Rescue teams need to see inside stations, underground malls and damaged buildings before people go in. The product is a remotely driven tracked robot with four flippers. It climbs stairs, crosses rubble, carries cameras, lamps and a gas sensor, and passes on the radio mesh of other robots.

It works among dust, grit and splashing water, and will at times tumble off a step. If power fails on a stair it must stay where it is. Anyone beside it must be able to stop it by hand. A spent battery has to be changed without taking off the arm that some teams fit. The robot travels in a vehicle locker between jobs.

About 20 are built a year, to order. This is a premium product: reliability and repair come before price, but tooling must suit the small number.

| Need | Target or limit |
|---|---|
| Stowed size, ready for the locker | at most 650 long, 550 wide, 300 mm high |
| Mass without arm | 23 kg |
| Optional arm | 7 kg, base 120 mm wide, four M5 screws on 100 × 164 mm |
| Supply to the arm | 23.1 V nominal, up to 5 A, cut by the stop button |
| Stairs, with arm | up to 45°, steps 200 mm high |
| Power lost on that stair | holds, even if the hold on one side fails |
| Raising itself | stands on its four flipper tips, with arm |
| Speed on the level | at least 2.5 km/h |
| Running time | 1 hour of mixed searching |
| Aerial tips in use | at least 550 mm above the floor |
| Fall | off one 200 mm step, with arm, and drives on |

---

### What a 45° stair asks for

Steps 200 mm high at 45° put the noses 283 mm apart. To stay level while its centre of gravity passes a nose, the robot must reach the next nose ahead. Half its contact length must therefore exceed 283 mm. Tracks that fit the locker cannot do this alone: at 650 mm overall, with wheels 160 mm across, half is 245 mm. I put the axles 429 mm apart, and flippers 221 mm long, laid flat, bring half the contact length to 432 mm. On 45° the weight acts as far down the slope as it lies above the tracks, so the laden centre of gravity must stay below 432 − 283 = 149 mm. With 58 % of the weight at the lower end, 70 mm off the middle, only 79 mm are left, so the heavier end must face uphill.

Stowing and lifting limit their length. Folded to 38° above the deck, the front and rear tips lie about 3 mm apart, at a height of 255 mm. Folded more steeply, flippers of about 250 mm would still stow under 300 mm, but the torque to raise the robot grows with their length.

I add up the parts at about 26.5 kg, above the target, and size the drives for that. With the arm it is 33.5 kg, so the stair needs 33.5 × 9.81 × sin 45° = 232 N.

### Two equal halves, turned round

Each end has a flipper pair on a shaft that runs right across, and each side has a track. Both track drives at the rear would be the obvious layout. But each track motor, with the brake on its tail, reaches 16 mm past the robot's middle, so two don't fit across the hull. Their gear cases would also occupy both side plates just where the rear flipper drive must be fixed.

So the right track is driven at the rear and the left at the front. Each side plate carries a track drive at one axle and a flipper drive at the other. The left half is the right one turned by 180°, so side plates, gear cases and worm housings need no left and right versions.

Four separate flipper drives would cope better with uneven rubble. Two more gearmotors with brakes weigh 1.5 kg before any housing, so I keep pairs. A 15 mm shaft of 42CrMo4 holds each pair in phase. At 54 N m, counting only the 12 mm left under a keyway, its shear stress is 16 × 54,000 / (π × 12³) = 159 MPa; the steel, tempered, yields in shear at about 430 MPa.

### One hub for track and flipper belt

A hollow hub at each corner carries the track's sprocket and, outside it, the pulley of the flipper's belt. One motor thus runs a track and two flipper belts. The flipper shaft passes through the hub.

The hub's bearings sit at 140.5 and 177.5 mm from the robot's middle. A load on the flipper's root, at 221 mm, reaches the outer bearing multiplied by 80.5 / 37 = 2.2. That 25 × 42 × 9 bearing is rated 4.55 kN at rest, so 2.1 kN on the root is its limit. A hard landing on one root is the weak case.

The tracks are bought polyurethane timing belts with steel cords, cleats and a guide rib, because 20 robots a year don't pay for a track mould. Sprockets and the flippers' root pulleys are turned and milled from acetal. Their screws clamp on metal sleeves, so creep in the plastic can't loosen them.

Between the two road wheels an HDPE shoe backs the track against a stair's nose. From road wheel to sprocket the track hangs free. There a nose can push it up until the belly skid, about 31 mm above the floor, takes the load.

### Track drive that slips before it breaks

A 150 W motor gives 0.177 N m. A flat belt and two spur stages reduce it by 3.37 × 58/17 × 78/17 = 52.7. At 92 % efficiency each track gets a little over 8.5 N m, and both together pull 256 N against the 232 N needed. That is a thin margin at rated load; the 17 N m peak doubles the pull for short spells.

A toothed belt would load the gears with the rotor's inertia at every blow. The flat belt, pulled by two springs with 72 N, slips at about 19 N m at the track and then grips again. The motor slides on two rods, so the springs also take up the belt's stretch.

The hold must not depend only on a belt that can slip, so a brake sits on the first gear shaft. The laden robot needs 232 × 0.0668 = 15.5 N m. A single brake of 1.3 N m would give 1.3 × 3.41 × 4.59 = 20 N m at its track, enough to hold the robot from one side. But with only one track held the robot may swing round. Its weight pulls 173 mm beside that track, and only sideways grip resists those 232 × 0.173 = 40 N m.

Each track therefore has two brakes of about half that torque. The one on the gear shaft has 0.6 N m, or 0.6 × 3.41 × 4.59 = 9.4 N m at the track. The other sits on the motor's tail, where there is room. Its 0.2 N m becomes 0.2 × 52.7 = 10.5 N m through the flat belt, which slips only at 19 N m. If one brake or the belt fails, the brake that is left still holds that track's share of 15.5 / 2 = 7.8 N m. Both together load the gears with 20 N m, no more than the single brake would. A blow can add the belt's 19 N m to the first brake's 9.4. The last gears' teeth then bend at 28,400 / (39 × 7 × 0.3) = 347 MPa; tempered 42CrMo4 yields above 600 MPa, but the fatigue of gears and flipper shafts is still to be worked out. Only a broken gear or track still frees a whole side; the other side then has the torque, but three evenly loaded noses stop a swing only at a sideways friction of 40 / (232 × 0.19) = 0.9. That is too much to count on, so each idler hub needs a brake too, and the hold with a torn track must be worked out.

### Lifting the robot on its flippers

Standing on its tips, the laden robot asks 0.5 × 33.5 × 9.81 × 0.221 = 36 N m of each pair. With 58 % of the weight at one end it is 42 N m. The tips must also slide inwards as the robot rises, and their friction comes on top.

A gearmotor in line with the flipper shaft would stand in that shaft's way. A worm lets it lie along the hull. The 90 W motor, a 33:1 planetary head and a 36:1 worm give 0.101 × 33 × 0.81 × 36 × 0.45 = 43.7 N m. The worm wastes over half the power, and its 4.6° lead doesn't lock for certain in grease, so the motor has its own brake.

In a fall the flippers must give. The bronze worm wheel is clamped between two steel cones by disc springs and slips at about 54 N m, or 50 N m once the springs settle. Friction in grease varies, so four screws behind a port set it.

### A hull for dust, an arm and a battery

Two 6 mm side plates, milled down to a 1.5 mm skin in places, are joined by bars and end panels. The arm's four M5 threads are in the upper cross members. Spacers pass through the gasket, so the arm is clamped on metal and not on sponge.

A battery hatch in the deck would lie under the arm, so the battery rides on a hatch in the belly. Four screws let it down, and its leads allow 150 mm before the plug is pulled. The robot must be stood on blocks or laid on its side for this.

The two masts fold 70° forward. A spring base in each gives way to knocks, and a plunger locks the mast upright.

### Made in twenties

Moulds and dies don't pay at this number. Side plates, cases and bars are milled from 6061, shafts and hubs turned, gears hobbed and covers laser-cut and bent. Pockets take a cutter of 6.5 mm radius where room allows. The camera housing and sensor hood are printed in PA12. Motors, brakes, encoders, worm sets, belts, bearings and all electronics but the control board are bought.

### Power, leads and the stop

The motor limits add up to 2 × (12 + 8) = 40 A, which sets the main fuse. With the arm's 5 A it briefly carries 45 A. The stop button opens the contactor, which cuts the motors and the arm. It also cuts the current to all the brakes, and their springs set them. Logic is fed ahead of the contactor, so the cameras stay on. No cable enters a flipper. Deck leads have loops and plugs, so the deck can be lifted and unplugged.

### Building and mending it

Each half is built complete on its side plate. The halves are joined over bars and end panels; then come electronics, belly pans, tracks, flippers, deck and, last, the battery. The price of the concentric hubs is that a new track means taking off both flippers on that side with their root pulleys, and then the tension rollers and road wheels.

### Check against the brief

| Target | Verdict |
|---|---|
| Stowed size | met: 589 × 495 × 255 mm |
| 23 kg | missed: about 26.5 kg; I see no cheap way to save 3.5 kg, so I ask the buyer whether two people may carry it |
| Arm mounting | met: four M5 on 100 × 164 mm |
| Arm supply | met: its own fuse behind the contactor is 7.5 A, since one of 5 A carries only about 4 A for long, and the arm socket is rated to match |
| 45° stair with arm | to be tested: rated pull is 256 N against 232 N before the tracks' friction; grip and balance are open too, and the motors' heat and the laden centre of gravity must be worked out first |
| Holding without power | torque met: with one brake failed its track still has 9.4 N m or more against 7.8 N m, and with a whole side failed the other has 20 N m against 15.5 N m; swinging round the held track in that last case to be tested once the idler hubs have brakes |
| Standing on the tips | to be tested: 43.7 N m rated, and 50 N m before the limiter slips, against 42 N m plus the tips' friction; if short, a slower planetary head, a stronger limiter or both are needed |
| Speed | met: 127 rpm gives 3.2 km/h |
| One hour | to be tested; 9.2 Ah won't last an hour of steady climbing at 12 A |
| Aerial tips | met: 653 and 681 mm |
| Battery change with arm on | met, from below, with the robot on blocks or on its side |
| Fall off a step | missed by this sum if one flipper's root lands first: 33.5 × 9.81 × 0.2 = 66 J at 2.1 kN needs 31 mm of give, and the cleats are under 11 mm high. One track's end landing first needs 66 J / 5.2 kN = 13 mm, so it fails too. The outer hub bearing must be stronger, and so must the smaller inner one, which takes 43.5 / 37 = 1.2 times the root's load. Both are to be sized from the give measured in a drop, and will need a wider housing; other landings to be tested |
| Dust and splashes | gaskets and lip seals fitted; to be tested |
| Stop by hand | met: the deck's button cuts motors and arm and sets all six brakes |
| Cameras, lamps, gas sensor, mesh | fitted; radio range to be tested |
| Price | not costed |

I have still to put the stronger hub bearings and the idler hubs' brakes into the model that follows. It can't be released before they are in; they add weight, so the mass and the sums for stair, tips and fall must then be worked out again.

design.py (build123d, millimetres) builds the pieces and their assembly, and ends with product, the parts list, where each made piece names the folder of its shop programs. Its other words: bodies: what moves as one, the first standing still; joins: how the copies of a body hold; joints: a tree, each at 0 in the pose drawn; stops: copies that meet at the end of a range; couples: gears, screws, belts and cables; rolls: how it runs on the floor; springs: their two ends; cables: drawn only; order: each copy with the way it comes from, and how far; show: about six seconds of the product at work; along: threaded on before the wire is fixed; carries: the load of its use; yearly: how many are made in a year; spec: the ratings, loads, sizes and flows of such a product; drives: what moves each axis; tools: tool points with their payload. Part 1 of 4:

FILE: design.py
"""A tracked rescue robot with four flippers.

The lamps' end is -y, the masts' end +y. The robot is two like halves, the left one turned by 180 degrees.
A half has a side plate, a track drive at one axle and the worm drive of a flipper pair at the other.
Places in a half are (y, z) on its side plate; sizes ending in _X are distances from the robot's middle.
"""
import math
from bisect import bisect
from collections import namedtuple
from functools import cache
from itertools import accumulate

from build123d import *


def polar(radius, angle, centre=(0, 0)):
    return centre[0] + radius * math.cos(math.radians(angle)), centre[1] + radius * math.sin(math.radians(angle))


def circle_of(count, radius, first=0):
    return [polar(radius, first + k * 360 / count) for k in range(count)]


def grid(x, y):
    return [(x, y), (-x, y), (-x, -y), (x, -y)]


# Hull
AXLE_Y, AXLE_Z = 214.5, 80
DRIVE, IDLE = (AXLE_Y, AXLE_Z), (-AXLE_Y, AXLE_Z)
INNER_X, PLATE = 137, 6
OUTER_X = INNER_X + PLATE
NOSE_Y, TOP_Z, BOTTOM_Z, BROW, CHIN = 276, 156, 34, 24, 30
SHEET, BEND_R, DECK_X = 1.5, 3, 144.5
GASKET, SEAM_GAP = 2, 1.25  # sponge under deck and over pan, free and fitted
PAN_T, PAN_BEND_R, M3_SINK, M4_SINK = 2, 6, 6.72, 8.96  # two pans and the hatch between them are a skid with flush ISO 10642 screws
DECK_Z = TOP_Z + SEAM_GAP + SHEET
SEAM_X, DECK_YS, PAN_YS, SLOPE_SCREW = INNER_X + PLATE / 2, (-230, -115, 0, 115, 230), (-230, -145, -86, 86, 145, 230), 15  # screws of deck and pans in the side plates
LIP_XS, LIP_SCREW = (-70, 0, 70), 5.4  # and in the end panels
BAR_W, BAR_T, BAR_SKIN, PAYLOAD_X = 16, 8, 3, 50  # cross members
FLOOR_BAR_W, FLOOR_BAR_T, FLOOR_BAR_WALL = 25, 12, 2
FLOOR_BAR_Y, TOP_BAR_Y, SPINE_Y = 71, 82, 158
FLOOR_BARS, TOP_BARS = ([(s * y, z) for s in (1, -1)] for y, z in ((FLOOR_BAR_Y, BOTTOM_Z + FLOOR_BAR_T / 2), (TOP_BAR_Y, TOP_Z - BAR_T / 2)))
BARS = FLOOR_BARS + TOP_BARS
SPINES = [(s * SPINE_Y, BOTTOM_Z + BAR_T / 2) for s in (1, -1)]  # of the chassis plates
# The battery rides on a hatch in the belly. Four screws let both down, and the opening gives way to plug and fuses
HATCH_Y, HATCH_GAP, HATCH_H, HATCH_RIM, HATCH_WALL, HATCH_BOSS_D = 72.5, 0.5, 12, (134, 58), 2, 8
HATCH_SCREW_X, HATCH_SCREW_Y, PAN_SCREW_Y, HATCH_INSERT = 90, 66.5, 78.5, (4, 6, 6)
HATCH_Z, HATCH_SCREWS, BAR_SCREWS = BOTTOM_Z - SEAM_GAP - PAN_T, grid(HATCH_SCREW_X, HATCH_SCREW_Y), [(s * HATCH_SCREW_X, PAN_SCREW_Y) for s in (-1, 0, 1)]
PAYLOAD_POINTS, PAYLOAD_SPACER_D = grid(PAYLOAD_X, TOP_BAR_Y), 10  # M5 for the arm, shut by screws while none is fitted
PANEL_T, PANEL_SKIN, PANEL_POCKET, PANEL_SCREW = 8, 2.5, (244, 60), 22
PANEL_Z = (TOP_Z - BROW + BOTTOM_Z + CHIN) / 2
FRAME_SCREWS = [(y + math.copysign(BAR_W / 4, y), z) for y, z in BARS + SPINES] + [(y, PANEL_Z + z) for y, z in grid(NOSE_Y - PANEL_T / 2, PANEL_SCREW)]
FRAME_DOWELS = [(y - math.copysign(BAR_W / 4, y), z) for y, z in BARS + SPINES] + [(s * (NOSE_Y - PANEL_T / 2), PANEL_Z) for s in (1, -1)]
PLATE_POCKETS = [(-77, -5, 120, 149), (5, 77, 120, 149), (-66, -36, 47, 116), (36, 66, 47, 116), (-24, 24, 50, 106), (-163, -70, 45, 93), (-171, -70, 97, 117), (-171, -81, 121, 145),
                 (70, 126, 45, 117), (81, 132, 121, 145), (153, 246, 134, 147.5)]
POCKET_DEPTH, CUTTER_R = 4.5, 6.5
LAMP_X, LAMP_D, LAMP_EAR, CAMERA_EAR, LENS_D = 62, 36, 25, 14, 14
WINDOW = (48, 30, 2)
CAMERA = (36, 30, 24)
LAMP_SCREWS = [(s * LAMP_X + e * LAMP_EAR, 0) for s in (1, -1) for e in (1, -1)]

# Tracks and wheels
Toothing = namedtuple("Toothing", "pitch cord height root tip gap gap_depth gap_corner")  # ISO 17396 belts and their pulleys' gaps of 50 degrees
T20, T10 = Toothing(20, 1.43, 5, 10.15, 6.5, 12.6, 6, 3.1), Toothing(10, 0.93, 2.5, 5.3, 3.5, 6.57, 3.5, 2.6)
WHEEL_TEETH, ROOT_TEETH, TIP_TEETH = 21, 42, 16
BACK, TREAD = 2.55, 13.15  # belt faces from the cords
WHEEL_R, TIP_R = WHEEL_TEETH * T20.pitch / math.tau, TIP_TEETH * T10.pitch / math.tau
TRACK_X, TRACK_W, TRACK_TEETH, TRACK_LUGS, TRACK_LUG = 173, 50, 64, 32, (23, 18)
RIB_W, RIB_H = 8, 11
RIB_R = WHEEL_R - T20.cord - RIB_H
SPIGOT_D, BARREL_D, HOUSING_FLANGE_D, HOUSING_L, HOUSING_SCREWS = 44, 47, 64, 51, circle_of(4, 27.5, 45)
# The track runs between a hub's two bearings. The main one, rated 4.55 kN at rest, takes 0.88 of a load on the track and 2.2 of one on the flipper's root
MAIN_BEARING, HUB_BEARING, HUB_SEAL = (25, 42, 9), (25, 37, 7), (30, 42, 5)  # 6905, 6805
SHAFT_BEARING, GEAR_BEARING, WHEEL_BEARING = (15, 28, 7), (8, 16, 5), (8, 22, 7)  # 6902, 688, 608
HUB_CLIP, SHAFT_CLIP, CLIP_PLAY = (23.9, 1.2), (14.3, 1), 0.1  # DIN 471 25 and 15: groove and thickness
SHOULDER_X, HUB_FLANGE_X, WEB_X, ROOT_X, NOSE_X, SHAFT_BEARING_X = 182, 189, 195, 203, 211, 196
DRIVE_HUB_X, IDLER_HUB_X, HUB_GEAR_X, HUB_BORE, HUB_FLANGE_D = 121, 133.5, 124, 17, 58
PILOT_D, WHEEL_SCREWS, WHEEL_SLEEVE_D, WHEEL_WASHER = 36, circle_of(6, 24), 7, (4.3, 12, 1)  # the screws bear on sleeves, not on the acetal
SPROCKET_W, SPROCKET_RIM_D, SPROCKET_MOUTH_D, DEBRIS_D, DEBRIS_HOLES = 48, 102, 113, 14, circle_of(9, 43.5, 30)
SPROCKET_WEB, SPROCKET_CUP_D, SPROCKET_BLEND = (177, 183), 68, 2  # a cup reaches from the web over the main bearing to the hub's flange
ROOT_RIM_D, ROOT_FLANGE_D, ROOT_WEB, ROOT_BLEND, ROOT_HOLE_D, ROOT_HOLES = 115, 140, (217, 223), 3, 16, circle_of(6, 42.5, 30)  # its web stands under the belt's middle
ROLLER_Y, ROLLER_Z, ROLLER_D, ROLLER_W = 60, 38, 36, 34
BOGIE_L, BOGIE_W, BOGIE_BELOW, BOGIE_ABOVE, BOGIE_BOSS, BOGIE_CHEEK = 134, 52, 8, 12, 12, 4
BOGIE_SCREWS = [(s * 26, 43) for s in (1, -1)]
# Between the road wheels a stair's nose presses the track's teeth onto a shoe, whose groove keeps the rib clear
SHOE_L, SHOE_W, SHOE_RAMP, SHOE_GROOVE, SHOE_BRIDGE, SHOE_SCREW_SEAT = 80, 40, (16, 5), (10, 7), 28, 5.5
SHOE_T, SHOE_SCREWS = ROLLER_D / 2 - BOGIE_BELOW, [(s * (SHOE_W + SHOE_GROOVE[0]) / 4, 0) for s in (1, -1)]
JACK, JACK_BOSS_D, JACK_BOSS_Z = 6.5, 12, 60
# A yoke lifts the top run on two rollers. Lowered, it leaves the track 2 of slack; its whole travel takes up 8.5
TENSION_Y, TENSION_ROLLER, TENSION_SPACER, YOKE_LIFT, YOKE_TRAVEL = 148, (8, 24, 7), 15, 11.4, 25
TENSION_Z = AXLE_Z + RIB_R - TENSION_ROLLER[1] / 2 + YOKE_LIFT
YOKE_T, YOKE_RELIEF, YOKE_FOOT_W, YOKE_EDGE = 12, 3, 44, 7
YOKE_SCREWS = [(s * 15, 113) for s in (1, -1)]

# Flippers
FLIPPER_L, FLIPPER_TILT, FLIPPER_RANGE = 221.1, 7.5, (-120, 180)
BELT_X, BELT_W, BELT_TEETH, BELT_LUGS, BELT_LUG = 221, 25, 74, 37, (11, 8)
CHEEK_X, CHEEK_T, POST_L, POST_D, ARM_T = 205.5, 1.5, 28, 14, 6
POST_X = CHEEK_X + CHEEK_T
ARM_X = POST_X + POST_L
ARM_ROOT_R, ARM_TIP_R, POST_PLACES, TIP_SLOT = 72, 31, [(86, 0), (183, 0)], 8.5
# The plate is pocketed from inside, but for its rim and a backbone from the hub to the tip. The belt is set to 100 N a strand, which toes the tip wheel by 0.15 degrees
ARM_SKIN, ARM_RIM, BACKBONE = 1.5, 4, (38, 21, 7.5, 10)  # half widths: at the hub, before and after the first post, and at the tip
DISC_D, DISC_T, DISC_BOSS_D, DISC_PILOT_D, DISC_BOSS_X, DISC_SCREWS = 76, 6, 27, 34, 212, circle_of(6, 29, 30)
CAP_D, CAP_T, TIP_CAP_D = 25, 3, 38
TIP_STOP_THROW, TIP_WASHER_T = 2, 1  # eccentric discs set the tip axle in its slots and take its blows
SHAFT_D, SHAFT_X = 15, ARM_X + ARM_T
SHAFT_FIT, SHAFT_RELIEF, SHAFT_SEATS, END_SHIM = 14.97, 14, (-194, -113, -102, 68, 129, 194), 1  # the end shims are picked for each flipper's play
KEY, KEY_DEPTH, END_KEY_X = (5, 25), 3, 225.5  # DIN 6885
GUIDE_ENDS, GUIDE_RAIL, GUIDE_BAR, GUIDE_BOSS_D = (83, 186), 4, 6, 20

# Track drive: flat belt 18:63, spur stages 17:58 and 17:78
MODULE, BACKLASH = 1, 0.1
FIRST_TEETH, LAY_TEETH, SECOND_TEETH, HUB_TEETH, FIRST_ANGLE = 17, 58, 17, 78, 120
LAY = (AXLE_Y - MODULE * (SECOND_TEETH + HUB_TEETH) / 2, AXLE_Z)
FIRST = polar(MODULE * (FIRST_TEETH + LAY_TEETH) / 2, FIRST_ANGLE, LAY)
BELT_SPAN, BELT_ANGLE = 67.6, 39
MOTOR = polar(-BELT_SPAN, BELT_ANGLE, FIRST)
ALONG_BELT = Pos(*MOTOR) * Rot(0, 0, BELT_ANGLE)
GEAR_CASE_X, BELT_CASE_X, WALL, CASE_WALL = 103, 81, 3, 2.5
GEAR_ROOM = [(*DRIVE, 41), (*LAY, 31.5), (*FIRST, 13)]
GEAR_SCREWS = [polar(45, 60, DRIVE), polar(45, -60, DRIVE), polar(35.5, -125, LAY), polar(17, 100, FIRST)]
GEAR_DOWELS = [polar(45, 0, DRIVE), polar(35.5, -170, LAY)]
HUB_GEAR_W, HUB_GEAR_HOLES, LAY_GEAR_X, LAY_GEAR_L, LAY_GEAR_W, LAY_GEAR_HOLES = 7, circle_of(8, 25.5, 22.5), 111, 9, 6, circle_of(6, 18, 30)
HUB_GEAR_HOLE_D, LAY_GEAR_HOLE_D, HUB_GEAR_BOSS_D, LAY_GEAR_BOSS_D, HUB_GEAR_RIM_D, LAY_GEAR_RIM_D, GEAR_WEB = 15, 13, 32, 20, 70, 50, 3
LAY_SHAFT_X, LAY_PINION, LAY_KEY, LAY_KEY_Z, HUB_KEY, HUB_KEY_X = 105.5, (18, 26.5), (3, 8), 10, (4, 10), 130.5
PULLEY_SHAFT_X, FIRST_PINION, BRAKE_BORE, PULLEY_BORE, GEAR_SEAL = 57, (56, 64), 6, 7, (8, 14, 4)
GEAR_SEAT_DEPTH, GEAR_FLOAT, GEAR_RELIEF = 4.2, 0.2, (12, 0.5)  # the 688s' outer rings slide in their seats, so that the case goes on and off by hand
PULLEY_X, PULLEY_BOSS, PULLEY_W, PULLEY_WEB, LARGE_D, SMALL_D, FLAT_BELT = 84, 7, 11, 3, 63, 18, (8, 1)
PULLEY_KEY, PULLEY_KEY_DEPTH, PULLEY_KEY_X, PULLEY_SET_X, PULLEY_BOSS_D, PULLEY_HUB_D = (2, 14), 1.2, 92, 87, 20, 13  # DIN 6885; one set screw on the key and one square to it keep the hub still at its shoulder
BELT_ROOM, BELT_FLOOR, BELT_MOUTH = [(0, 0, 12), (BELT_SPAN, 0, 34)], 8.5, 39
BELT_CASE_SCREWS = [(45, -33.5), (BELT_SPAN + 38.5, 0), (45, 33.5)]
BELT_CASE_DOWELS = [polar(38.5, angle, (BELT_SPAN, 0)) for angle in (-14, 110)]
# The motor slides along the belt on two rods, whose springs pull the belt with 72 N either way round
ROD_D, ROD_L, ROD_THREAD, ROD_X, RODS, SLIDE_IN, SLIDE_OUT = 6, 70, 9.5, 85, (19, -19), 4, 3
ROD_PILOT = 10  # each rod's shoulder stands in a reamed bore, which carries the motor's overhang in a fall and spares the thread
SPRING_D, SPRING_WIRE, SPRING_COILS, SPRING_FREE = 9, 1, 11, 41
MOTOR_X, MOTOR_PLATE, MOTOR_SCREWS, MOTOR_SCREW_SEAT, MOTOR_PILOT = 73, (36, 48, 17), circle_of(4, 16, 45), 10.5, 15
SPRING_FITTED = BELT_MOUTH - MOTOR_PLATE[0] / 2
QUILL_BEARINGS = [((10, 19, 5), 3), ((12, 21, 5), 12)]  # 6800 and 6801, each with its place: they take the belt's pull off the motor's shaft
MOTOR_D, MOTOR_L, MOTOR_SHAFT, MOTOR_KEY = 40, 71, (6, 20), (2, 12)
MOTOR_BRAKE_D, MOTOR_BRAKE_L = 28, 18  # on the motor's tail: the track's second brake, which holds through the flat belt
BRAKE_D, BRAKE_L, BRAKE_SCREWS, BRAKE_SPIGOT_D, SPIGOT_L = 56, 14, circle_of(3, 25, 60), 23, 1.5  # on the pulley shaft, so that it holds without the belt
TRACK_ENCODER, FLIPPER_ENCODER = (30, 9, 5, 19, 16), (40, 12, SHAFT_D, 24, 25)  # body, height, bore, ears, spigot

# Flipper drive: brake, planetary head 33:1, worm 1:36, cone limiter
WORM_MODULE, WORM_D, WORM_TEETH, WORM_BACKLASH = 2, 25, 36, 0.2
LEAD, WORM_WHEEL_D = math.pi * WORM_MODULE, WORM_MODULE * WORM_TEETH
WORM_CENTRES = (WORM_D + WORM_WHEEL_D) / 2
WORM_X, WORM_Z, WORM_MIDDLE, WORM_THREAD, WORM_NECK, GROOVE_TIP = 114, AXLE_Z + WORM_CENTRES, 43, 32, 19.6, 1.35
WORM_Y = WORM_MIDDLE - AXLE_Y
WORM_BEARING, TAIL_BEARING, WORM_BEARING_Z, TAIL_BEARING_Z, WORM_SHIM = (20, 37, 9), (10, 30, 9), 4, 67, 0.5  # 7904 and 7200 B face to face, set by the shim
WORM_HOUSING_X, WORM_FOOT, WHEEL_ROOM_R, WORM_ROOM = 85, 11, 40.5, (-238, -186, 100, 144.5, 10.5)
WORM_SCREWS = [polar(45, -55, IDLE), polar(45, -125, IDLE), polar(45, 155, IDLE), (-195, 149)]
WORM_DOWELS = [polar(45, -15, IDLE), polar(45, 190, IDLE)]
FLANGE_W, FLANGE_T, FLANGE_Z, FLANGE_SCREWS, HEAD_SCREWS, HEAD_PILOT = 45, 10, -4, grid(18.5, 18.5), circle_of(4, 17.5), 28
FLANGE_SEAT_Y = WORM_Y - FLANGE_Z - FLANGE_T
FLANGE_THREAD = FLANGE_SEAT_Y - WORM_ROOM[1] + 1.5  # the lower two run through into the wheel's room, and their screws shut them
HEAD_D, HEAD_L, FLIPPER_MOTOR_D, FLIPPER_MOTOR_L, FLIPPER_BRAKE_L = 42, 55.5, 35, 71, 18
# The wheel is a ring between two steel cones, which four disc springs press together. Screws in the nut set them, one at a time, through a port
WORM_WHEEL_W, CONE_D, CONE_ANGLE, CONE_W, CONE_WEB = 14, 58, 12.5, 6.3, 2.8
CONE_PINS, CONE_PIN_L, CONE_PIN_DEPTH, CONE_HOLES, CONE_HOLE_D = circle_of(3, 19.5), 8, 4.2, circle_of(3, 19.5, 40) + circle_of(3, 19.5, 80), 10
LIMITER_X, LIMITER_D, LIMITER_PITCH, LIMITER_THREAD = 94, 25, 1.5, 8
DISC_SPRING, DISC_SPRING_RISE, PRESSURE_D, PRESSURE_T = (25.4, 50, 1.25), 0.85, 52, 2  # DIN 2093 C, pressed down from a rise of 1.6
NUT_X, NUT_D, NUT_T, SETTING_R, SETTING_L = 95, 56, 5, 24, 6
LIMITER_END = WORM_X + WORM_WHEEL_W / 2
LIMITER_KEY_X, SPRING_SEAT_X, SPRING_PAIR = (LIMITER_X + LIMITER_END) / 2, LIMITER_END - WORM_WHEEL_W + CONE_W - CONE_WEB, 2 * DISC_SPRING[2] + DISC_SPRING_RISE
PRESSURE_X, SETTING_SCREWS = SPRING_SEAT_X - 2 * SPRING_PAIR - PRESSURE_T, circle_of(4, SETTING_R, 15)
# The housing's bearing locates the cross shaft. One shim centres the wheel under the worm, the other takes up the play between two circlips
LIMITER_SHIM, RETAINER_T, RETAINER_SCREWS = LIMITER_X - WORM_HOUSING_X - SHAFT_BEARING[2], 3, circle_of(4, 17.5, 45)
CLIP_XS = (WORM_HOUSING_X - SHAFT_CLIP[1], LIMITER_END + LIMITER_SHIM)

# Masts and deck fittings
MAST_X, MAST_Y, FOOT_H, MAST_LEAN, MAST_FOLD = 118, 218, 21, 13, 70
FOOT_W, FOOT_L, FOOT_FLOOR, FOOT_SCREWS, CABLE_HOLE, CABLE_D = 35, 44, 4, grid(14, 13), (0, 4), 16
FOOT_GASKET, FOOT_GAP, MAST_LEADS, LEAD_HOLE = 1, 0.85, ([4], [1.5, 6.5]), 2.3  # the gasket grips the leads
SOCKET_D, SOCKET_FLATS, SOCKET_TAIL, FERRULE_TO = 24, 22, 10, 120
SOCKET_L, FERRULE_FROM, STUD_D, STUD_L, STUD_THREAD, SOCKET_BORE = 32, 86, 12, 12, 14, 10.2  # between them a spring base gives way to a knock
PIVOT_D, PIVOT_L, PIVOT_SPRING = 6, 8, 1.5  # shoulder screws and disc springs
LOCK_R, LOCK_PIN_D, LOCK_THREAD, LOCK_STROKE = 16, 5, 8, 4.5  # an index plunger locks the mast upright
LOCK_HOLE_D = 5.5  # the foot's edge places the mast, so the pin drops in with play
STOP_EDGE = polar(SOCKET_D / 2 / math.cos(math.radians(MAST_FOLD / 2)), 180 + MAST_LEAN + MAST_FOLD / 2)
TUBE_D, TUBE_WALL, TUBE_FROM, TUBE_TO, GLUE_L, MAST_CAP_L = 16, 1, FERRULE_FROM + STUD_THREAD, 350, 15, 30
HEAD_BOX, HEAD_FORWARD, HEAD_WALL, LENS_Z, LID_T, LID_SCREWS = (44, 48, 40), 13, 2.5, 20, 3.5, [(16, 5), (-16, 5)]
HEAD_BOSS_D, HEAD_BOSS_H, HEAD_BOSS_Z = 20, 7, 16
SWITCH_PANEL, SWITCH_PANEL_AT = (112, 48, 4), (28, 157)
STOP_AT, ARM_SOCKET_AT, KEY_AT, CHARGE_AT, SENSOR_AT = (52, 166), (0, 157), (14, 197), (-38, 205), (56, 212)
PANEL_THREAD, BARREL_L, HOOD, HOOD_SCREW = 16, 20, (44, 28, 30), 16

# Battery, trays and board
BATTERY, PAD, PAD_FITTED, STRAP_W, STRAP_Y, STRAP_SCREW_X = (184, 110, 70), (174, 20, 10), 7.5, 16, 45, 104
TRAY_Z = BOTTOM_Z + BAR_T
BATTERY_Z, STRAP_SCREWS = HATCH_Z + PAN_T + PAD_FITTED, grid(STRAP_SCREW_X, STRAP_Y)
SHELF_Y, SHELF_L, SHELF_X, SHELF_Z, SHELF_LEGS, SHELF_FOOT = 167, 146, 54, 94, 54, 16
SHELF_HOLES, FOOT_HOLES, SHELF_WINDOW = grid(42, 40), grid(SHELF_X + 10.5, 21), (66, 110, 10)
DRIVER, DRIVER_SCREWS, CHASSIS = (84, 65, 21), grid(34, 25), (2 * (SHELF_X + SHELF_FOOT), 62)
ROUTER = (100, 140, 26)
POWER_Z, POWER_EAR = 75, 30
BATTERY_PLUG, PLUG_DEPTH, PLUG_GRIP, PLUG_AT = (21, 10, 30), 10, 0.04, (-117, 80)
BOARD, BOARD_CORNER, STANDOFF = (108, 122, 1.6), 3, 8
BOARD_Z = SHELF_Z - SHEET + STANDOFF
PLUGS = {
    "front track encoder": (-45, -54), "router": (-29, -54), "front lamp left": (-15, -54), "front camera": (-3, -54), "front lamp right": (8, -54),
    "front brake": (18, -54), "front flipper encoder": (31, -54), "front driver": (45, -54),
    "rear flipper encoder": (-44, 48), "rear driver": (-29, 55), "rear lamp left": (-17, 55), "mast camera": (-5, 55), "rear camera": (8, 55), "rear lamp right": (21, 55), "sensor": (35, 55),
    "rear flipper brake": (-47, -27), "supply": (-47, -12), "arm socket": (-47, 6), "key switch": (-47, 24),
    "contactor": (47, -29), "rear track encoder": (47, -17), "front flipper brake": (47, -5), "rear brake": (47, 6), "stop button": (47, 20),
}

UP, DOWN = (Align.CENTER, Align.CENTER, Align.MIN), (Align.CENTER, Align.CENTER, Align.MAX)
M4_DEPTH, DOWEL_DEPTH, SEAM_THREAD, FOOT_THREAD, SHAFT_THREAD = 8, 6.5, 7.5, 7, 11  # blind holes
DOWEL_SLOT = (4.03, 4.8)  # width and length: one dowel places a case, and the other, in this slot, only keeps it from turning
GRIP, ACETAL_GRIP, K5_FIT, M5_FIT = 0.015, 0.08, 0.007, 0.01  # interference of a bearing in aluminium, in acetal, and on shafts of these fits
COARSE = {3: 0.5, 4: 0.7, 5: 0.8, 6: 1, 8: 1.25, 12: 1.75}
FLIP = Rot(180, 0, 0)


# Sketches and features

def wraps(*circles):
    """The arcs of the convex outline round circles (x, y, radius), anticlockwise: circle, first angle, turn, next circle."""
    def leave(now, angle):
        ways = [((math.degrees(math.atan2(c[1] - now[1], c[0] - now[0]) - math.acos((now[2] - c[2]) / gap)) - angle) % 360, c)
                for c in circles if (gap := math.dist(now[:2], c[:2])) > abs(now[2] - c[2])]
        return min(ways)
    now = max(circles, key=lambda c: polar(c[2], 1, c)[0] + polar(c[2], 1, c)[1] * math.tan(math.radians(1)))
    turn, now = leave(now, 1)
    angle, total, arcs = 1 + turn, 0, []
    while total < 359.99:
        turn, following = leave(now, angle)
        arcs.append((now, angle, turn, following))
        angle, total, now = angle + turn, total + turn, following
    return arcs


def hull(*circles):
    """The convex outline round circles (x, y, radius)."""
    edges = []
    for now, angle, turn, following in wraps(*circles):
        edges.append(Edge.make_three_point_arc(*(polar(now[2], angle + f * turn, now) for f in (0, 0.5, 1))))
        edges.append(Edge.make_line(polar(now[2], angle + turn, now), polar(following[2], angle + turn, following)))
    return Face(Wire(edges))


def grown(circles, by):
    return [(x, y, r + by) for x, y, r in circles]


def ears(places, radius=4.5):
    return [(x, y, radius) for x, y in places]


def rounded_box(x0, x1, y0, y1, radius=CUTTER_R):
    return hull(*ears([(x0 + radius, y0 + radius), (x1 - radius, y0 + radius), (x1 - radius, y1 - radius), (x0 + radius, y1 - radius)], radius))


def eased(shape, radius):
    """A flat shape whose inside corners have that radius; if it is negative, a pocket whose own corners have it."""
    with BuildSketch() as sketch:
        add(shape)
        offset(amount=radius)
        offset(amount=-radius)
    return sketch.face()


def discs(circles):
    return [Pos(x, y) * Face(Wire.make_circle(r)) for x, y, r in circles]


def chamfered(points):
    """(radius, z) of a half section given as (diameter, z) or (diameter, z, chamfer)."""
    plain, out = [Vector(p[0] / 2, p[1]) for p in points], []
    for k, p in enumerate(points):
        sides = (plain[k - 1], plain[(k + 1) % len(plain)])
        out += [plain[k] + (s - plain[k]).normalized() * p[2] for s in sides] if len(p) > 2 else [plain[k]]
    return [(v.X, v.Y) for v in out]


def section(points):
    return Face(Wire.make_polygon([(r, 0, z) for r, z in chamfered(points)]))


def ring(bore_d, outer_d, length, edge=0.3):
    return [(bore_d, 0, edge), (outer_d, 0, edge), (outer_d, length, edge), (bore_d, length, edge)]


def folded(line, thickness=SHEET, radius=BEND_R):
    """The section of a sheet whose middle follows the line, with bends of that inside radius."""
    points = [Vector(p) for p in line]
    ways = [(b - a).normalized() for a, b in zip(points, points[1:])]
    left = [Vector(-w.Y, w.X) for w in ways]
    edges, ends = [], []
    for side in (thickness / 2, -thickness / 2):
        start = here = points[0] + left[0] * side
        for k, corner in enumerate(points[1:-1]):
            hand, middle = math.copysign(1, ways[k].cross(ways[k + 1]).Z), radius + thickness / 2
            centre = corner - ways[k] * middle * math.tan(math.radians(ways[k].get_angle(ways[k + 1])) / 2) + left[k] * hand * middle
            arc = [centre + n.normalized() * (side - hand * middle) for n in (left[k], left[k] + left[k + 1], left[k + 1])]
            edges += [Edge.make_line(here, arc[0]), Edge.make_three_point_arc(*arc)]
            here = arc[2]
        edges.append(Edge.make_line(here, points[-1] + left[-1] * side))
        ends.append((start, points[-1] + left[-1] * side))
    return Face(Wire(edges + [Edge.make_line(a, b) for a, b in zip(*ends)]))


def gear(module, teeth, backlash=BACKLASH):
    """Involute teeth of 20 degrees, one of them on the x axis."""
    pitch, involute = module * teeth / 2, lambda a: math.tan(a) - a
    base, root, tip = pitch * math.cos(math.radians(20)), pitch - 1.25 * module, pitch + module
    half = lambda r: math.degrees((math.pi * module - 2 * backlash) / 4 / pitch + involute(math.radians(20)) - involute(math.acos(min(base / r, 1))))
    low = max(base, root)
    radii, edges = (low, (low + tip) / 2, tip), []
    for k in range(teeth):
        a, b = k * 360 / teeth, (k + 1) * 360 / teeth
        for s in (-1, 1):
            edges.append(Edge.make_three_point_arc(*(polar(r, a + s * half(r)) for r in radii)))
            if low > root:
                edges.append(Edge.make_line(polar(root, a + s * half(low)), polar(low, a + s * half(low))))
        edges += [Edge.make_line(polar(tip, a - half(tip)), polar(tip, a + half(tip))), Edge.make_line(polar(root, a + half(low)), polar(root, b - half(low)))]
    return Face(Wire(edges))


def bore(diameter, depth, lead_in=0):
    """A flat-bottomed hole down from each current location."""
    Cylinder(diameter / 2, depth, align=DOWN, mode=Mode.SUBTRACT)
    if lead_in:
        Cone(diameter / 2, diameter / 2 + lead_in, lead_in, align=DOWN, mode=Mode.SUBTRACT)


def tapped(diameter, depth):
    """A blind thread, drilled two pitches deeper."""
    bore(diameter, depth)
    bore(diameter - COARSE[diameter], depth + 2 * COARSE[diameter])


def dowel_slot(dowels):
    """The slot for the first of two dowels, which points at the second."""
    (x, y), (u, v) = dowels
    width, length = DOWEL_SLOT
    return hull(*ears([polar(s * (length - width) / 2, math.degrees(math.atan2(v - y, u - x)), (x, y)) for s in (1, -1)], width / 2))


def dowel_seats(z, dowels):
    """A slot and a reamed hole, down from a case's joint face."""
    extrude(Pos(0, 0, z) * dowel_slot(dowels), DOWEL_DEPTH, dir=(0, 0, -1), mode=Mode.SUBTRACT)
    with on(z, dowels[1:]):
        bore(4, DOWEL_DEPTH)


def ring_pocket(inner_d, outer_d, floor, mouth, blend=0):
    """A pocket round a boss, with that radius at its floor."""
    face = section([(inner_d, floor), (outer_d, floor), (outer_d, mouth), (inner_d, mouth)])
    revolve(face.fillet_2d(blend, [v for v in face.vertices() if abs(v.Z - floor) < 0.1]) if blend else face, Axis.Z, mode=Mode.SUBTRACT)


def on(z, places):
    return Locations([(x, y, z) for x, y in places])


def under(z, places):
    return Locations([Pos(x, y, z) * FLIP for x, y in places])


def radial(radius, z, angle=0):
    """A place on a shaft's side: its z points outward, its x along the shaft."""
    return Rot(0, 0, angle) * Plane((radius, 0, z), (0, 0, 1), (1, 0, 0)).location


def key_seat(key, depth):
    with_ends = Face(Wire.make_rect(key[1] - key[0], key[0]))
    return Solid.extrude(with_ends, (0, 0, -depth)).fuse(*(Solid.make_cylinder(key[0] / 2, depth, Plane((s * (key[1] - key[0]) / 2, 0, -depth))) for s in (1, -1))).clean()


def keyway(width, reach, start, end):
    return Solid.make_box(reach, width, end - start, Plane((0, -width / 2, start)))


# Hull

def rim(gap, top, short=0):
    """The line that runs over the side plate's top or under its bottom, and down both slopes, at that gap."""
    way, z, slope = (1, TOP_Z, BROW) if top else (-1, BOTTOM_Z, CHIN)
    corner = (NOSE_Y - slope + gap * math.tan(math.radians(22.5)), z + way * gap)
    end = (NOSE_Y + (gap - short) * math.sqrt(0.5), z + way * ((gap + short) * math.sqrt(0.5) - slope))
    return [(-end[0], end[1]), (-corner[0], corner[1]), corner, end]


def seam(top, gap=0):
    """The screws of deck or pans in the right side plate's edge."""
    way, (y, z) = 1 if top else -1, rim(0, top, SLOPE_SCREW)[-1]
    places = [((SEAM_X, v, TOP_Z if top else BOTTOM_Z), (0, 0, way)) for v in (DECK_YS if top else PAN_YS)] + [((SEAM_X, s * y, z), (0, s, way)) for s in (1, -1)]
    return [Plane(origin, (1, 0, 0), normal).location * Pos(0, 0, gap) for origin, normal in places]


def lip(top, gap=0):
    """The screws of deck or pan in the rear end panel's slope."""
    return [Plane((x, *rim(0, top, LIP_SCREW)[-1]), (1, 0, 0), (0, 1, 1 if top else -1)).location * Pos(0, 0, gap) for x in LIP_XS]


def cover_screws(top, gap):
    in_bar = [] if top else [Pos(x, y, BOTTOM_Z - gap) * FLIP for x, y in BAR_SCREWS]
    return [half * p for half in HALVES for p in seam(top, gap) + lip(top, gap) + in_bar]


def facing_front(y, z):
    return Plane((0, y, z), (1, 0, 0), (0, -1, 0)).location


def across(x, y=0, z=0, angle=0):
    """A place whose z runs along the axles, outward on the right; its x points along y, turned up by the angle."""
    return Plane((x, y, z), (0, *polar(1, angle)), (1, 0, 0)).location


HALVES = [Location(), Rot(0, 0, 180)]
DECK_LINE, PAN_LINE = rim(SEAM_GAP + SHEET / 2, True), [(HATCH_Y + HATCH_GAP, HATCH_Z + PAN_T / 2), *rim(SEAM_GAP + PAN_T / 2, False)[2:]]
PAN_HOLES = [p for p in cover_screws(False, SEAM_GAP + PAN_T) if p.position.Y > 0]
POWER_SCREWS = [(s * POWER_EAR, POWER_Z) for s in (1, -1)]
HOUSING_HOLES = [(y + u, z + v) for y, z in (DRIVE, IDLE) for u, v in HOUSING_SCREWS]
PLATE_SEAMS = [across(INNER_X).inverse() * p for top in (True, False) for p in seam(top)]
CASE_SCREWS, CASE_DOWELS = GEAR_SCREWS + WORM_SCREWS, GEAR_DOWELS + WORM_DOWELS


def plate_outline():
    with BuildSketch() as outline:
        Polygon(*rim(0, False), *rim(0, True)[::-1], align=None)
        fillet([v for v in outline.vertices() if abs(v.X) < NOSE_Y - 1], 4)
    return outline.face()


@cache
def make_side_plate():
    with BuildPart() as plate:
        extrude(plate_outline(), PLATE, dir=(0, 0, 1))
        extrude([rounded_box(*p) for p in PLATE_POCKETS], POCKET_DEPTH, mode=Mode.SUBTRACT)
        with on(PLATE, (DRIVE, IDLE)):
            bore(SPIGOT_D, PLATE)
        with under(0, (LAY, FIRST)):
            bore(GEAR_BEARING[1], GEAR_SEAT_DEPTH, 0.3)
            bore(GEAR_RELIEF[0], GEAR_SEAT_DEPTH + GEAR_RELIEF[1])
        for diameter, places in ((4.5, FRAME_SCREWS + CASE_SCREWS), (4, FRAME_DOWELS + CASE_DOWELS + HOUSING_HOLES + POWER_SCREWS), (5, BOGIE_SCREWS + YOKE_SCREWS)):
            with on(PLATE, places):
                Hole(diameter / 2)
        with Locations(PLATE_SEAMS):
            tapped(3, SEAM_THREAD)
    return plate.part


PANEL_H = TOP_Z - BROW - BOTTOM_Z - CHIN + 2 * (PANEL_T - 1)
PANEL_ENDS = [Plane((s * INNER_X, 0, PANEL_T / 2), (0, 1, 0), (s, 0, 0)).location for s in (1, -1)]
CAMERA_SCREWS = [(s * CAMERA_EAR, 0) for s in (1, -1)]
PANELS = [half * facing_front(PANEL_T - NOSE_Y, PANEL_Z) for half in HALVES]
PANEL_LIPS = [PANELS[1].inverse() * p for top in (True, False) for p in lip(top)]


@cache
def make_end_panel():
    with BuildPart() as panel:
        Box(2 * INNER_X, PANEL_H, PANEL_T, align=UP)
        chamfer(panel.edges().filter_by(Axis.X).group_by(Axis.Z)[-1], PANEL_T - 1)
        with BuildSketch():
            RectangleRounded(*PANEL_POCKET, CUTTER_R)
        extrude(amount=PANEL_T - PANEL_SKIN, mode=Mode.SUBTRACT)
        for diameter, places in ((LAMP_D + 0.5, [(LAMP_X, 0), (-LAMP_X, 0)]), (LENS_D + 1, [(0, 0)]), (3.4, LAMP_SCREWS + CAMERA_SCREWS)):
            with on(PANEL_T, places):
                Hole(diameter / 2)
        with Locations(PANEL_ENDS):
            bore(4, DOWEL_DEPTH)
            with Locations((PANEL_SCREW, 0), (-PANEL_SCREW, 0)):
                tapped(4, M4_DEPTH)
        with Locations(PANEL_LIPS):
            bore(3, PANEL_T)
    return panel.part


BAR_HOLES = [(PAYLOAD_X, 0), (-PAYLOAD_X, 0)]
BAR_ENDS = [Plane((s * INNER_X, 0, 0), (0, 1, 0), (s, 0, 0)).location for s in (1, -1)]
CHANNEL_R, CHANNEL_END = 5.5, 119
BAR_CHANNELS = [ears([(a, 0), (b, 0)], CHANNEL_R) for a, b in ((-CHANNEL_END, -PAYLOAD_X - 12), (12 - PAYLOAD_X, PAYLOAD_X - 12), (PAYLOAD_X + 12, CHANNEL_END))]


def bar_end_holes():
    with Locations([end * Pos(BAR_W / 4, 0) for end in BAR_ENDS]):
        tapped(4, M4_DEPTH)
    with Locations([end * Pos(-BAR_W / 4, 0) for end in BAR_ENDS]):
        bore(4, DOWEL_DEPTH)


@cache
def make_cross_member():
    with BuildPart() as bar:
        Box(2 * INNER_X, BAR_W, BAR_T)
        extrude([Pos(0, 0, BAR_SKIN - BAR_T / 2) * hull(*channel) for channel in BAR_CHANNELS], BAR_T, mode=Mode.SUBTRACT)
        with on(BAR_T / 2, BAR_HOLES):
            Hole(5 / 2)
        bar_end_holes()
    return bar.part


FLOOR_CHANNELS = [(*sorted((s * a, s * b)), FLOOR_BAR_WALL - FLOOR_BAR_W / 2, FLOOR_BAR_W / 2 - FLOOR_BAR_WALL, 4.5)
                  for s in (1, -1) for a, b in ((3.5, HATCH_SCREW_X - 5.5), (HATCH_SCREW_X + 5.5, CHANNEL_END + CHANNEL_R))]
FLOOR_BAR_THREADS = [(size, [(x, y - FLOOR_BAR_Y) for x, y in places]) for size, places in ((HATCH_INSERT[1], HATCH_SCREWS[:2]), (3, BAR_SCREWS))]


@cache
def make_floor_bar():  # the hatch and a pan meet under it; its threads are blind
    with BuildPart() as bar:
        Box(2 * INNER_X, FLOOR_BAR_W, FLOOR_BAR_T)
        extrude([Pos(0, 0, FLOOR_BAR_WALL - FLOOR_BAR_T / 2) * rounded_box(*channel) for channel in FLOOR_CHANNELS], FLOOR_BAR_T, mode=Mode.SUBTRACT)
        for size, places in FLOOR_BAR_THREADS:
            with under(-FLOOR_BAR_T / 2, places):
                tapped(size, SEAM_THREAD)
        bar_end_holes()
    return bar.part


PAD_Y = SHELF_Y - SPINE_Y
CHASSIS_HOLES, SPINE_CHANNEL = [(x, PAD_Y + y) for x, y in DRIVER_SCREWS + FOOT_HOLES], ears([(CHANNEL_END, 0), (-CHANNEL_END, 0)], CHANNEL_R)


def chassis_outline():
    with BuildSketch() as outline:
        Rectangle(2 * INNER_X, BAR_W)
        with Locations((0, PAD_Y)):
            RectangleRounded(*CHASSIS, 3)
        fillet([v for v in outline.vertices() if abs(v.X) < INNER_X - 1 and abs(v.Y) < BAR_W / 2 + 1], CUTTER_R)
    return outline.face()


@cache
def make_chassis_plate():  # carries a motor driver, as its heat sink, and a tray, clear of the pan
    with BuildPart() as plate:
        Box(2 * INNER_X, BAR_W, BAR_T)
        extrude(Pos(0, 0, BAR_T / 2) * chassis_outline(), BAR_SKIN, dir=(0, 0, -1))
        extrude(Pos(0, 0, BAR_T / 2 - BAR_SKIN) * hull(*SPINE_CHANNEL), -BAR_T, mode=Mode.SUBTRACT)
        with on(BAR_T / 2, CHASSIS_HOLES):
            Hole(3.4 / 2)
        bar_end_holes()
    return plate.part


MAST_FEET = [(s * MAST_X, MAST_Y) for s in (1, -1)]
FITTINGS = [STOP_AT, ARM_SOCKET_AT, KEY_AT, CHARGE_AT, SENSOR_AT]
MAST_SCREWS = [(x + u, y + v) for x, y in MAST_FEET for u, v in FOOT_SCREWS]
HOOD_SCREWS = [(SENSOR_AT[0] + s * HOOD_SCREW, SENSOR_AT[1]) for s in (1, -1)]
DECK_HOLES = [(PANEL_THREAD + 0.3, FITTINGS), (3.4, MAST_SCREWS + HOOD_SCREWS), (12, [(x + CABLE_HOLE[0], y + CABLE_HOLE[1]) for x, y in MAST_FEET]), (5.5, PAYLOAD_POINTS)]
DRIVER_HOLES = [(s * x, s * (SHELF_Y + y)) for s in (1, -1) for x, y in DRIVER_SCREWS]
SHELF_FEET = [(s * x, s * (SHELF_Y + y)) for s in (1, -1) for x, y in FOOT_HOLES]
GASKET_X, GASKET_END = INNER_X - 2, 10


@cache
def make_deck():
    with BuildPart() as deck:
        extrude(Plane.YZ * folded(DECK_LINE), DECK_X, both=True)
        with Locations(cover_screws(True, 4)):
            bore(3.4, 5)
        for diameter, places in DECK_HOLES:
            with on(DECK_Z, places):
                bore(diameter, SHEET)
    return deck.part


DECK_GASKET, PAN_GASKET = (True, DECK_X, TOP_BAR_Y, BAR_W, PAYLOAD_SPACER_D, PAYLOAD_POINTS), (False, OUTER_X, FLOOR_BAR_Y, FLOOR_BAR_W, HATCH_BOSS_D, HATCH_SCREWS)


def cover_gasket(top, half_width, bar_y, bar_w, spacer_d, spacers):
    """A frame round the hull's rim, with a strip on each cross member or floor bar."""
    line = rim(SEAM_GAP / 2, top)
    with BuildPart() as gasket:
        extrude(Plane.YZ * folded(line, GASKET), half_width, both=True)
        extrude(Plane.YZ * folded(rim(SEAM_GAP / 2, top, GASKET_END), 2 * GASKET), GASKET_X, both=True, mode=Mode.SUBTRACT)
        with on(line[1][1], [(0, bar_y), (0, -bar_y)]):
            Box(2 * GASKET_X, bar_w, GASKET)
        with Locations(cover_screws(top, GASKET)):
            bore(3.4, 2 * GASKET)
        with on(line[1][1], spacers):
            Hole(spacer_d / 2)
    return gasket.part


@cache
def make_deck_gasket():
    return cover_gasket(*DECK_GASKET)


@cache
def make_pan_gasket():
    return cover_gasket(*PAN_GASKET)


@cache
def make_belly_pan():
    with BuildPart() as pan:
        extrude(Plane.YZ * folded(PAN_LINE, PAN_T, PAN_BEND_R), DECK_X, both=True)
        with Locations(PAN_HOLES):
            CounterSinkHole(3.4 / 2, M3_SINK / 2, 2 * PAN_T, 90)
    return pan.part


STRAP_THREAD = 7.5


def hatch_rim(inset=0):
    x, y = (half - inset for half in HATCH_RIM)
    return rounded_box(-x, x, -y, y, 8 - inset)


def hatch_well():
    """The room inside the rim, less a boss for each strap screw."""
    return eased(hatch_rim(HATCH_WALL) - [hull(*ears([(x, y), (x, 2 * y)])) for x, y in STRAP_SCREWS], -CUTTER_R)


@cache
def make_battery_hatch():  # its rim keeps it flat on the gasket, and its bosses limit the squeeze
    with BuildPart() as hatch:
        Box(2 * DECK_X, 2 * HATCH_Y, PAN_T, align=UP)
        extrude(hatch_rim(), HATCH_H)
        extrude(Pos(0, 0, PAN_T) * hatch_well(), HATCH_H, dir=(0, 0, 1), mode=Mode.SUBTRACT)
        with on(PAN_T, HATCH_SCREWS):
            Cylinder(HATCH_BOSS_D / 2, SEAM_GAP, align=UP)
        with under(0, HATCH_SCREWS):
            CounterSinkHole(4.5 / 2, M4_SINK / 2, 2 * PAN_T, 90)
        with on(HATCH_H, STRAP_SCREWS):
            tapped(4, STRAP_THREAD)
    return hatch.part


@cache
def make_camera_window():
    with BuildPart() as window:
        with BuildSketch():
            RectangleRounded(*WINDOW[:2], 6)
            with Locations(CAMERA_SCREWS):
                Circle(3.4 / 2, mode=Mode.SUBTRACT)
        extrude(amount=WINDOW[2])
    return window.part


STRAP_END, STRAP_X, STRAP_TOP = STRAP_SCREW_X + 6.5, BATTERY[0] / 2 + 2, BATTERY_Z + BATTERY[2] - HATCH_Z - HATCH_H + SHEET / 2
STRAP_LINE = [(-STRAP_END, SHEET / 2), (-STRAP_X, SHEET / 2), (-STRAP_X, STRAP_TOP), (STRAP_X, STRAP_TOP), (STRAP_X, SHEET / 2), (STRAP_END, SHEET / 2)]
SHELF_LOW = TRAY_Z - SHELF_Z + SHEET / 2
SHELF_LINE = [(-SHELF_X - SHELF_FOOT, SHELF_LOW), (-SHELF_X, SHELF_LOW), (-SHELF_X, -SHEET / 2), (SHELF_X, -SHEET / 2), (SHELF_X, SHELF_LOW), (SHELF_X + SHELF_FOOT, SHELF_LOW)]
SHELF_TOP_W = 2 * (SHELF_X - 6)
TIGHT_R = 2


@cache
def make_battery_strap():
    with BuildPart() as strap:
        extrude(Plane.XZ * folded(STRAP_LINE, radius=TIGHT_R), STRAP_W / 2, both=True)
        with on(SHEET, [(STRAP_SCREW_X, 0), (-STRAP_SCREW_X, 0)]):
            Hole(4.5 / 2)
    return strap.part


@cache
def make_battery_pad():  # keeps the pack clear of a dent in the hatch
    with BuildPart() as pad:
        with BuildSketch():
            RectangleRounded(*PAD[:2], 5)
        extrude(amount=PAD[2])
    return pad.part


@cache
def make_equipment_tray():
    with BuildPart() as tray:
        extrude(Plane.XZ * folded(SHELF_LINE, radius=TIGHT_R), SHELF_LEGS / 2, both=True)
        Box(SHELF_TOP_W, SHELF_L, SHEET, align=DOWN)
        with BuildSketch():
            RectangleRounded(*SHELF_WINDOW)
        extrude(amount=-SHEET, mode=Mode.SUBTRACT)
        with on(0, SHELF_HOLES + FOOT_HOLES):
            Hole(4.2 / 2)
    return tray.part


# Tracks and wheels

def along_belt(cords, count, start):
    """Even places on a belt's cords, anticlockwise from the back of its first wheel; their x points outward."""
    arcs = wraps(*cords)
    runs = [math.dist(polar(now[2], angle + turn, now), polar(following[2], angle + turn, following)) for now, angle, turn, following in arcs]
    ends = list(accumulate(math.radians(turn) * now[2] + run for (now, _, turn, _), run in zip(arcs, runs)))
    back = next(end - run - math.radians((angle + turn - 180) % 360) * now[2] for (now, angle, turn, _), run, end in zip(arcs, runs, ends) if now == cords[0])
    places = []
    for k in range(count):
        s = (back + start + k * ends[-1] / count) % ends[-1]
        n = bisect(ends, s)
        (now, angle, turn, _), past = arcs[n], s - ends[n] + runs[n]
        angle += turn + math.degrees(min(past, 0) / now[2])
        places.append(Pos(*polar(max(past, 0), angle + 90, polar(now[2], angle, now))) * Rot(0, 0, angle))
    return places


def belt_profile(cords, form, teeth, lugs, lug, start=0):
    """A timing belt with tapered lugs on its back."""
    with BuildSketch() as profile:
        with Locations(along_belt(cords, lugs, start)):
            Polygon((0, -lug[0] / 2), (TREAD + 1, -lug[1] / 2), (TREAD + 1, lug[1] / 2), (0, lug[0] / 2), align=None)
        add(hull(*grown(cords, BACK)))
        add(hull(*grown(cords, TREAD)), mode=Mode.INTERSECT)
        add(hull(*grown(cords, -form.cord)), mode=Mode.SUBTRACT)
        root = form.root / 2 + form.cord * math.tan(math.radians(20))
        with Locations(along_belt(cords, teeth, start)):
            Polygon((0, -root), (0, root), (-form.cord - form.height, form.tip / 2), (-form.cord - form.height, -form.tip / 2), align=None)
    return profile.face()


TRACK_CORDS = [(*IDLE, WHEEL_R), (*DRIVE, WHEEL_R), *ears([(s * TENSION_Y, TENSION_Z) for s in (1, -1)], TENSION_ROLLER[1] / 2 + WHEEL_R - RIB_R)]
TRACK_SLACK = (TRACK_TEETH - WHEEL_TEETH) * T20.pitch - 4 * AXLE_Y

@cache
def track():  # its rib is slit between the teeth
    start = math.radians(FLIPPER_TILT) * WHEEL_R + T20.pitch / 2 - TRACK_SLACK / 4
    with BuildPart() as belt:
        extrude(belt_profile(TRACK_CORDS, T20, TRACK_TEETH, TRACK_LUGS, TRACK_LUG, start), TRACK_W / 2, both=True)
        extrude(hull(*TRACK_CORDS) - hull(*grown(TRACK_CORDS, RIB_R - WHEEL_R)), RIB_W / 2, both=True)
    return belt.part


@cache
def flipper_belt():
    with BuildPart() as belt:
        extrude(belt_profile([(0, 0, WHEEL_R), (FLIPPER_L, 0, TIP_R)], T10, BELT_TEETH, BELT_LUGS, BELT_LUG), BELT_W / 2, both=True)
    return belt.part


def tooth_gap(form, diameter):
    """A pulley's gap on the x axis, open to the outside."""
    slope, corner, outside = math.tan(math.radians(25)), form.gap_corner, form.gap_depth
    side = max(0, form.gap / 2 - (form.gap_depth - corner) * slope - corner * math.hypot(1, slope))
    floor = diameter / 2 - form.gap_depth + corner
    return hull(*ears([(floor + out, s * (side + out * slope)) for out in (0, outside) for s in (1, -1)], corner))


def cut_gaps(form, diameter, angles, start, end):
    gap = (tooth_gap(form, diameter) & Face(Wire.make_circle(diameter / 2 + 1))).face()
    extrude([Pos(0, 0, start) * Rot(0, 0, angle) * gap for angle in angles], end - start, dir=(0, 0, 1), mode=Mode.SUBTRACT)


OUTER_SEAT = SHOULDER_X - MAIN_BEARING[2] - INNER_X
HOUSING_SEAT, MAIN_SEAT = HUB_BEARING[1] - GRIP, MAIN_BEARING[1] - GRIP
HOUSING_SECTION = [(HOUSING_SEAT, 0, 0.5), (SPIGOT_D - 0.03, 0, 0.5), (SPIGOT_D - 0.03, PLATE), (HOUSING_FLANGE_D, PLATE, 0.3), (HOUSING_FLANGE_D, PLATE + 4, 0.5), (BARREL_D, PLATE + 4),
                   (BARREL_D, HOUSING_L, 0.7), (MAIN_SEAT, HOUSING_L, 0.7), (MAIN_SEAT, OUTER_SEAT), (39.5, OUTER_SEAT), (39.5, HUB_BEARING[2] + 4), (33.5, HUB_BEARING[2] + 2), (33.5, HUB_BEARING[2]),
                   (HOUSING_SEAT, HUB_BEARING[2])]


@cache
def make_bearing_housing():
    with BuildPart() as housing:
        revolve(section(HOUSING_SECTION), Axis.Z)
        with on(HOUSING_L, HOUSING_SCREWS):
            Hole(4.5 / 2)
    return housing.part


def hub_section(end, clip):
    """z = 0 is the side plate's inner face. The groove is for the circlip, the land for the lip seal."""
    d, seat, groove = HUB_BEARING[0] + K5_FIT, SHAFT_BEARING[1] - GRIP, clip - HUB_CLIP[1] - CLIP_PLAY
    stations = [(HUB_BORE, end, 0.3), (d, end, 0.5), (d, groove), (HUB_CLIP[0], groove), (HUB_CLIP[0], clip), (d, clip), (d, SHOULDER_X), (HUB_SEAL[0], SHOULDER_X, 0.3), (HUB_SEAL[0], HUB_FLANGE_X),
                (HUB_FLANGE_D, HUB_FLANGE_X, 0.5), (HUB_FLANGE_D, WEB_X, 0.5), (PILOT_D - 0.05, WEB_X), (PILOT_D - 0.05, NOSE_X, 1), (seat, NOSE_X, 0.7), (seat, SHAFT_BEARING_X), (24, SHAFT_BEARING_X),
                (24, WEB_X), (HUB_BORE, WEB_X)]
    return [(p[0], p[1] - INNER_X, *p[2:]) for p in stations]


DRIVE_HUB_SECTION, IDLER_HUB_SECTION = hub_section(DRIVE_HUB_X, HUB_GEAR_X), hub_section(IDLER_HUB_X, INNER_X)
HUB_KEY_SEAT, HUB_KEY_DEPTH = radial(HUB_BEARING[0] / 2, HUB_KEY_X - INNER_X), 2.5


@cache
def make_idler_hub():
    with BuildPart() as hub:
        revolve(section(IDLER_HUB_SECTION), Axis.Z)
        with on(0, WHEEL_SCREWS):
            Hole(4 / 2)
    return hub.part


@cache
def make_drive_hub():
    with BuildPart() as hub:
        revolve(section(DRIVE_HUB_SECTION), Axis.Z)
        with on(0, WHEEL_SCREWS):
            Hole(4 / 2)
        add(HUB_KEY_SEAT * Pos(0, 0, 0.1) * key_seat(HUB_KEY, HUB_KEY_DEPTH + 0.1), mode=Mode.SUBTRACT)
    return hub.part


SPROCKET_X, WHEEL_D, ROOT_D, TIP_D = TRACK_X - SPROCKET_W / 2, 2 * (WHEEL_R - T20.cord), 2 * (WHEEL_R - T10.cord), 2 * (TIP_R - T10.cord)
GROOVE = ((SPROCKET_W - RIB_W - 1) / 2, (SPROCKET_W + RIB_W + 1) / 2)
WEB_BACK, WEB_FRONT, CUP_FLOOR, CUP_END = (x - SPROCKET_X for x in (*SPROCKET_WEB, WEB_X, ROOT_X))
SPROCKET_SECTION = [(SPROCKET_MOUTH_D, 0, 0.5), (WHEEL_D, 0, 0.5), (WHEEL_D, GROOVE[0]), (2 * RIB_R - 1, GROOVE[0]), (2 * RIB_R - 1, GROOVE[1]), (WHEEL_D, GROOVE[1]), (WHEEL_D, SPROCKET_W, 0.5),
                    (SPROCKET_CUP_D, SPROCKET_W), (SPROCKET_CUP_D, CUP_END, 4.5), (PILOT_D, CUP_END), (PILOT_D, CUP_FLOOR, 0.5), (HUB_FLANGE_D + 1, CUP_FLOOR), (HUB_FLANGE_D + 1, WEB_BACK, 4),
                    (SPROCKET_RIM_D, WEB_BACK), (SPROCKET_RIM_D, GROOVE[0] - 2), (SPROCKET_MOUTH_D, GROOVE[0] - 5)]
ROOT_TEETH_Z, ROOT_BACK, ROOT_FRONT = (x - ROOT_X for x in (BELT_X - BELT_W / 2 - 0.3, *ROOT_WEB))
ROOT_L, ROOT_FLANGE_Z = ROOT_TEETH_Z + BELT_W, ROOT_TEETH_Z - 2
ROOT_SECTION = [(PILOT_D, 0, 0.5), (HUB_FLANGE_D, 0, 0.5), (HUB_FLANGE_D, ROOT_FLANGE_Z), (ROOT_FLANGE_D, ROOT_FLANGE_Z), (ROOT_FLANGE_D, ROOT_TEETH_Z), (ROOT_D, ROOT_TEETH_Z), (ROOT_D, ROOT_L, 0.5),
                (ROOT_RIM_D + 3, ROOT_L, 0.5), (ROOT_RIM_D, ROOT_FRONT + ROOT_BLEND), (ROOT_RIM_D - 2 * ROOT_BLEND, ROOT_FRONT), (PILOT_D, ROOT_FRONT)]
WHEEL_GAPS, ROOT_GAPS = ([180 + k * 360 / teeth for k in range(teeth)] for teeth in (WHEEL_TEETH, ROOT_TEETH))
TIP_GAPS = [k * 360 / TIP_TEETH for k in range(TIP_TEETH)]
WHEEL_SLEEVE_SECTION = [(4.3, 0), (WHEEL_SLEEVE_D - 0.03, 0, 0.2), (WHEEL_SLEEVE_D - 0.03, ROOT_WEB[1] - WEB_X, 0.2), (4.3, ROOT_WEB[1] - WEB_X)]


@cache
def make_sprocket():
    with BuildPart() as sprocket:
        revolve(section(SPROCKET_SECTION), Axis.Z)
        ring_pocket(SPROCKET_CUP_D, SPROCKET_MOUTH_D, WEB_FRONT, SPROCKET_W, SPROCKET_BLEND)
        cut_gaps(T20, WHEEL_D, WHEEL_GAPS, 0, SPROCKET_W)
        for diameter, places in ((DEBRIS_D, DEBRIS_HOLES), (WHEEL_SLEEVE_D, WHEEL_SCREWS)):
            with on(SPROCKET_W, places):
                Hole(diameter / 2)
    return sprocket.part


@cache
def make_root_pulley():
    with BuildPart() as pulley:
        revolve(section(ROOT_SECTION), Axis.Z)
        ring_pocket(HUB_FLANGE_D, ROOT_RIM_D, ROOT_BACK, ROOT_FLANGE_Z, ROOT_BLEND)
        cut_gaps(T10, ROOT_D, ROOT_GAPS, ROOT_TEETH_Z, ROOT_L)
        for diameter, places in ((ROOT_HOLE_D, ROOT_HOLES), (WHEEL_SLEEVE_D, WHEEL_SCREWS)):
            with on(ROOT_L, places):
                Hole(diameter / 2)
    return pulley.part


@cache
def make_wheel_sleeve():
    with BuildPart() as sleeve:
        revolve(section(WHEEL_SLEEVE_SECTION), Axis.Z)
    return sleeve.part


def wheel_bore(width):
    """Seats for a 608 bearing at each end."""
    d, b = WHEEL_BEARING[1] - ACETAL_GRIP, WHEEL_BEARING[2]
    return [(d, width, 0.5), (d, width - b), (18, width - b), (18, b), (d, b), (d, 0, 0.5)]


TIP_AXLE_L = POST_L - 2 * TIP_WASHER_T
TIP_W, ROLLER_LAND, ROLLER_TREAD = TIP_AXLE_L - 0.2, (ROLLER_W - RIB_W - 1) / 2, 2 * (ROLLER_Z - AXLE_Z + RIB_R)
TIP_SECTION = [(TIP_D, 0, 0.5), (TIP_D, TIP_W, 0.5), *wheel_bore(TIP_W)]
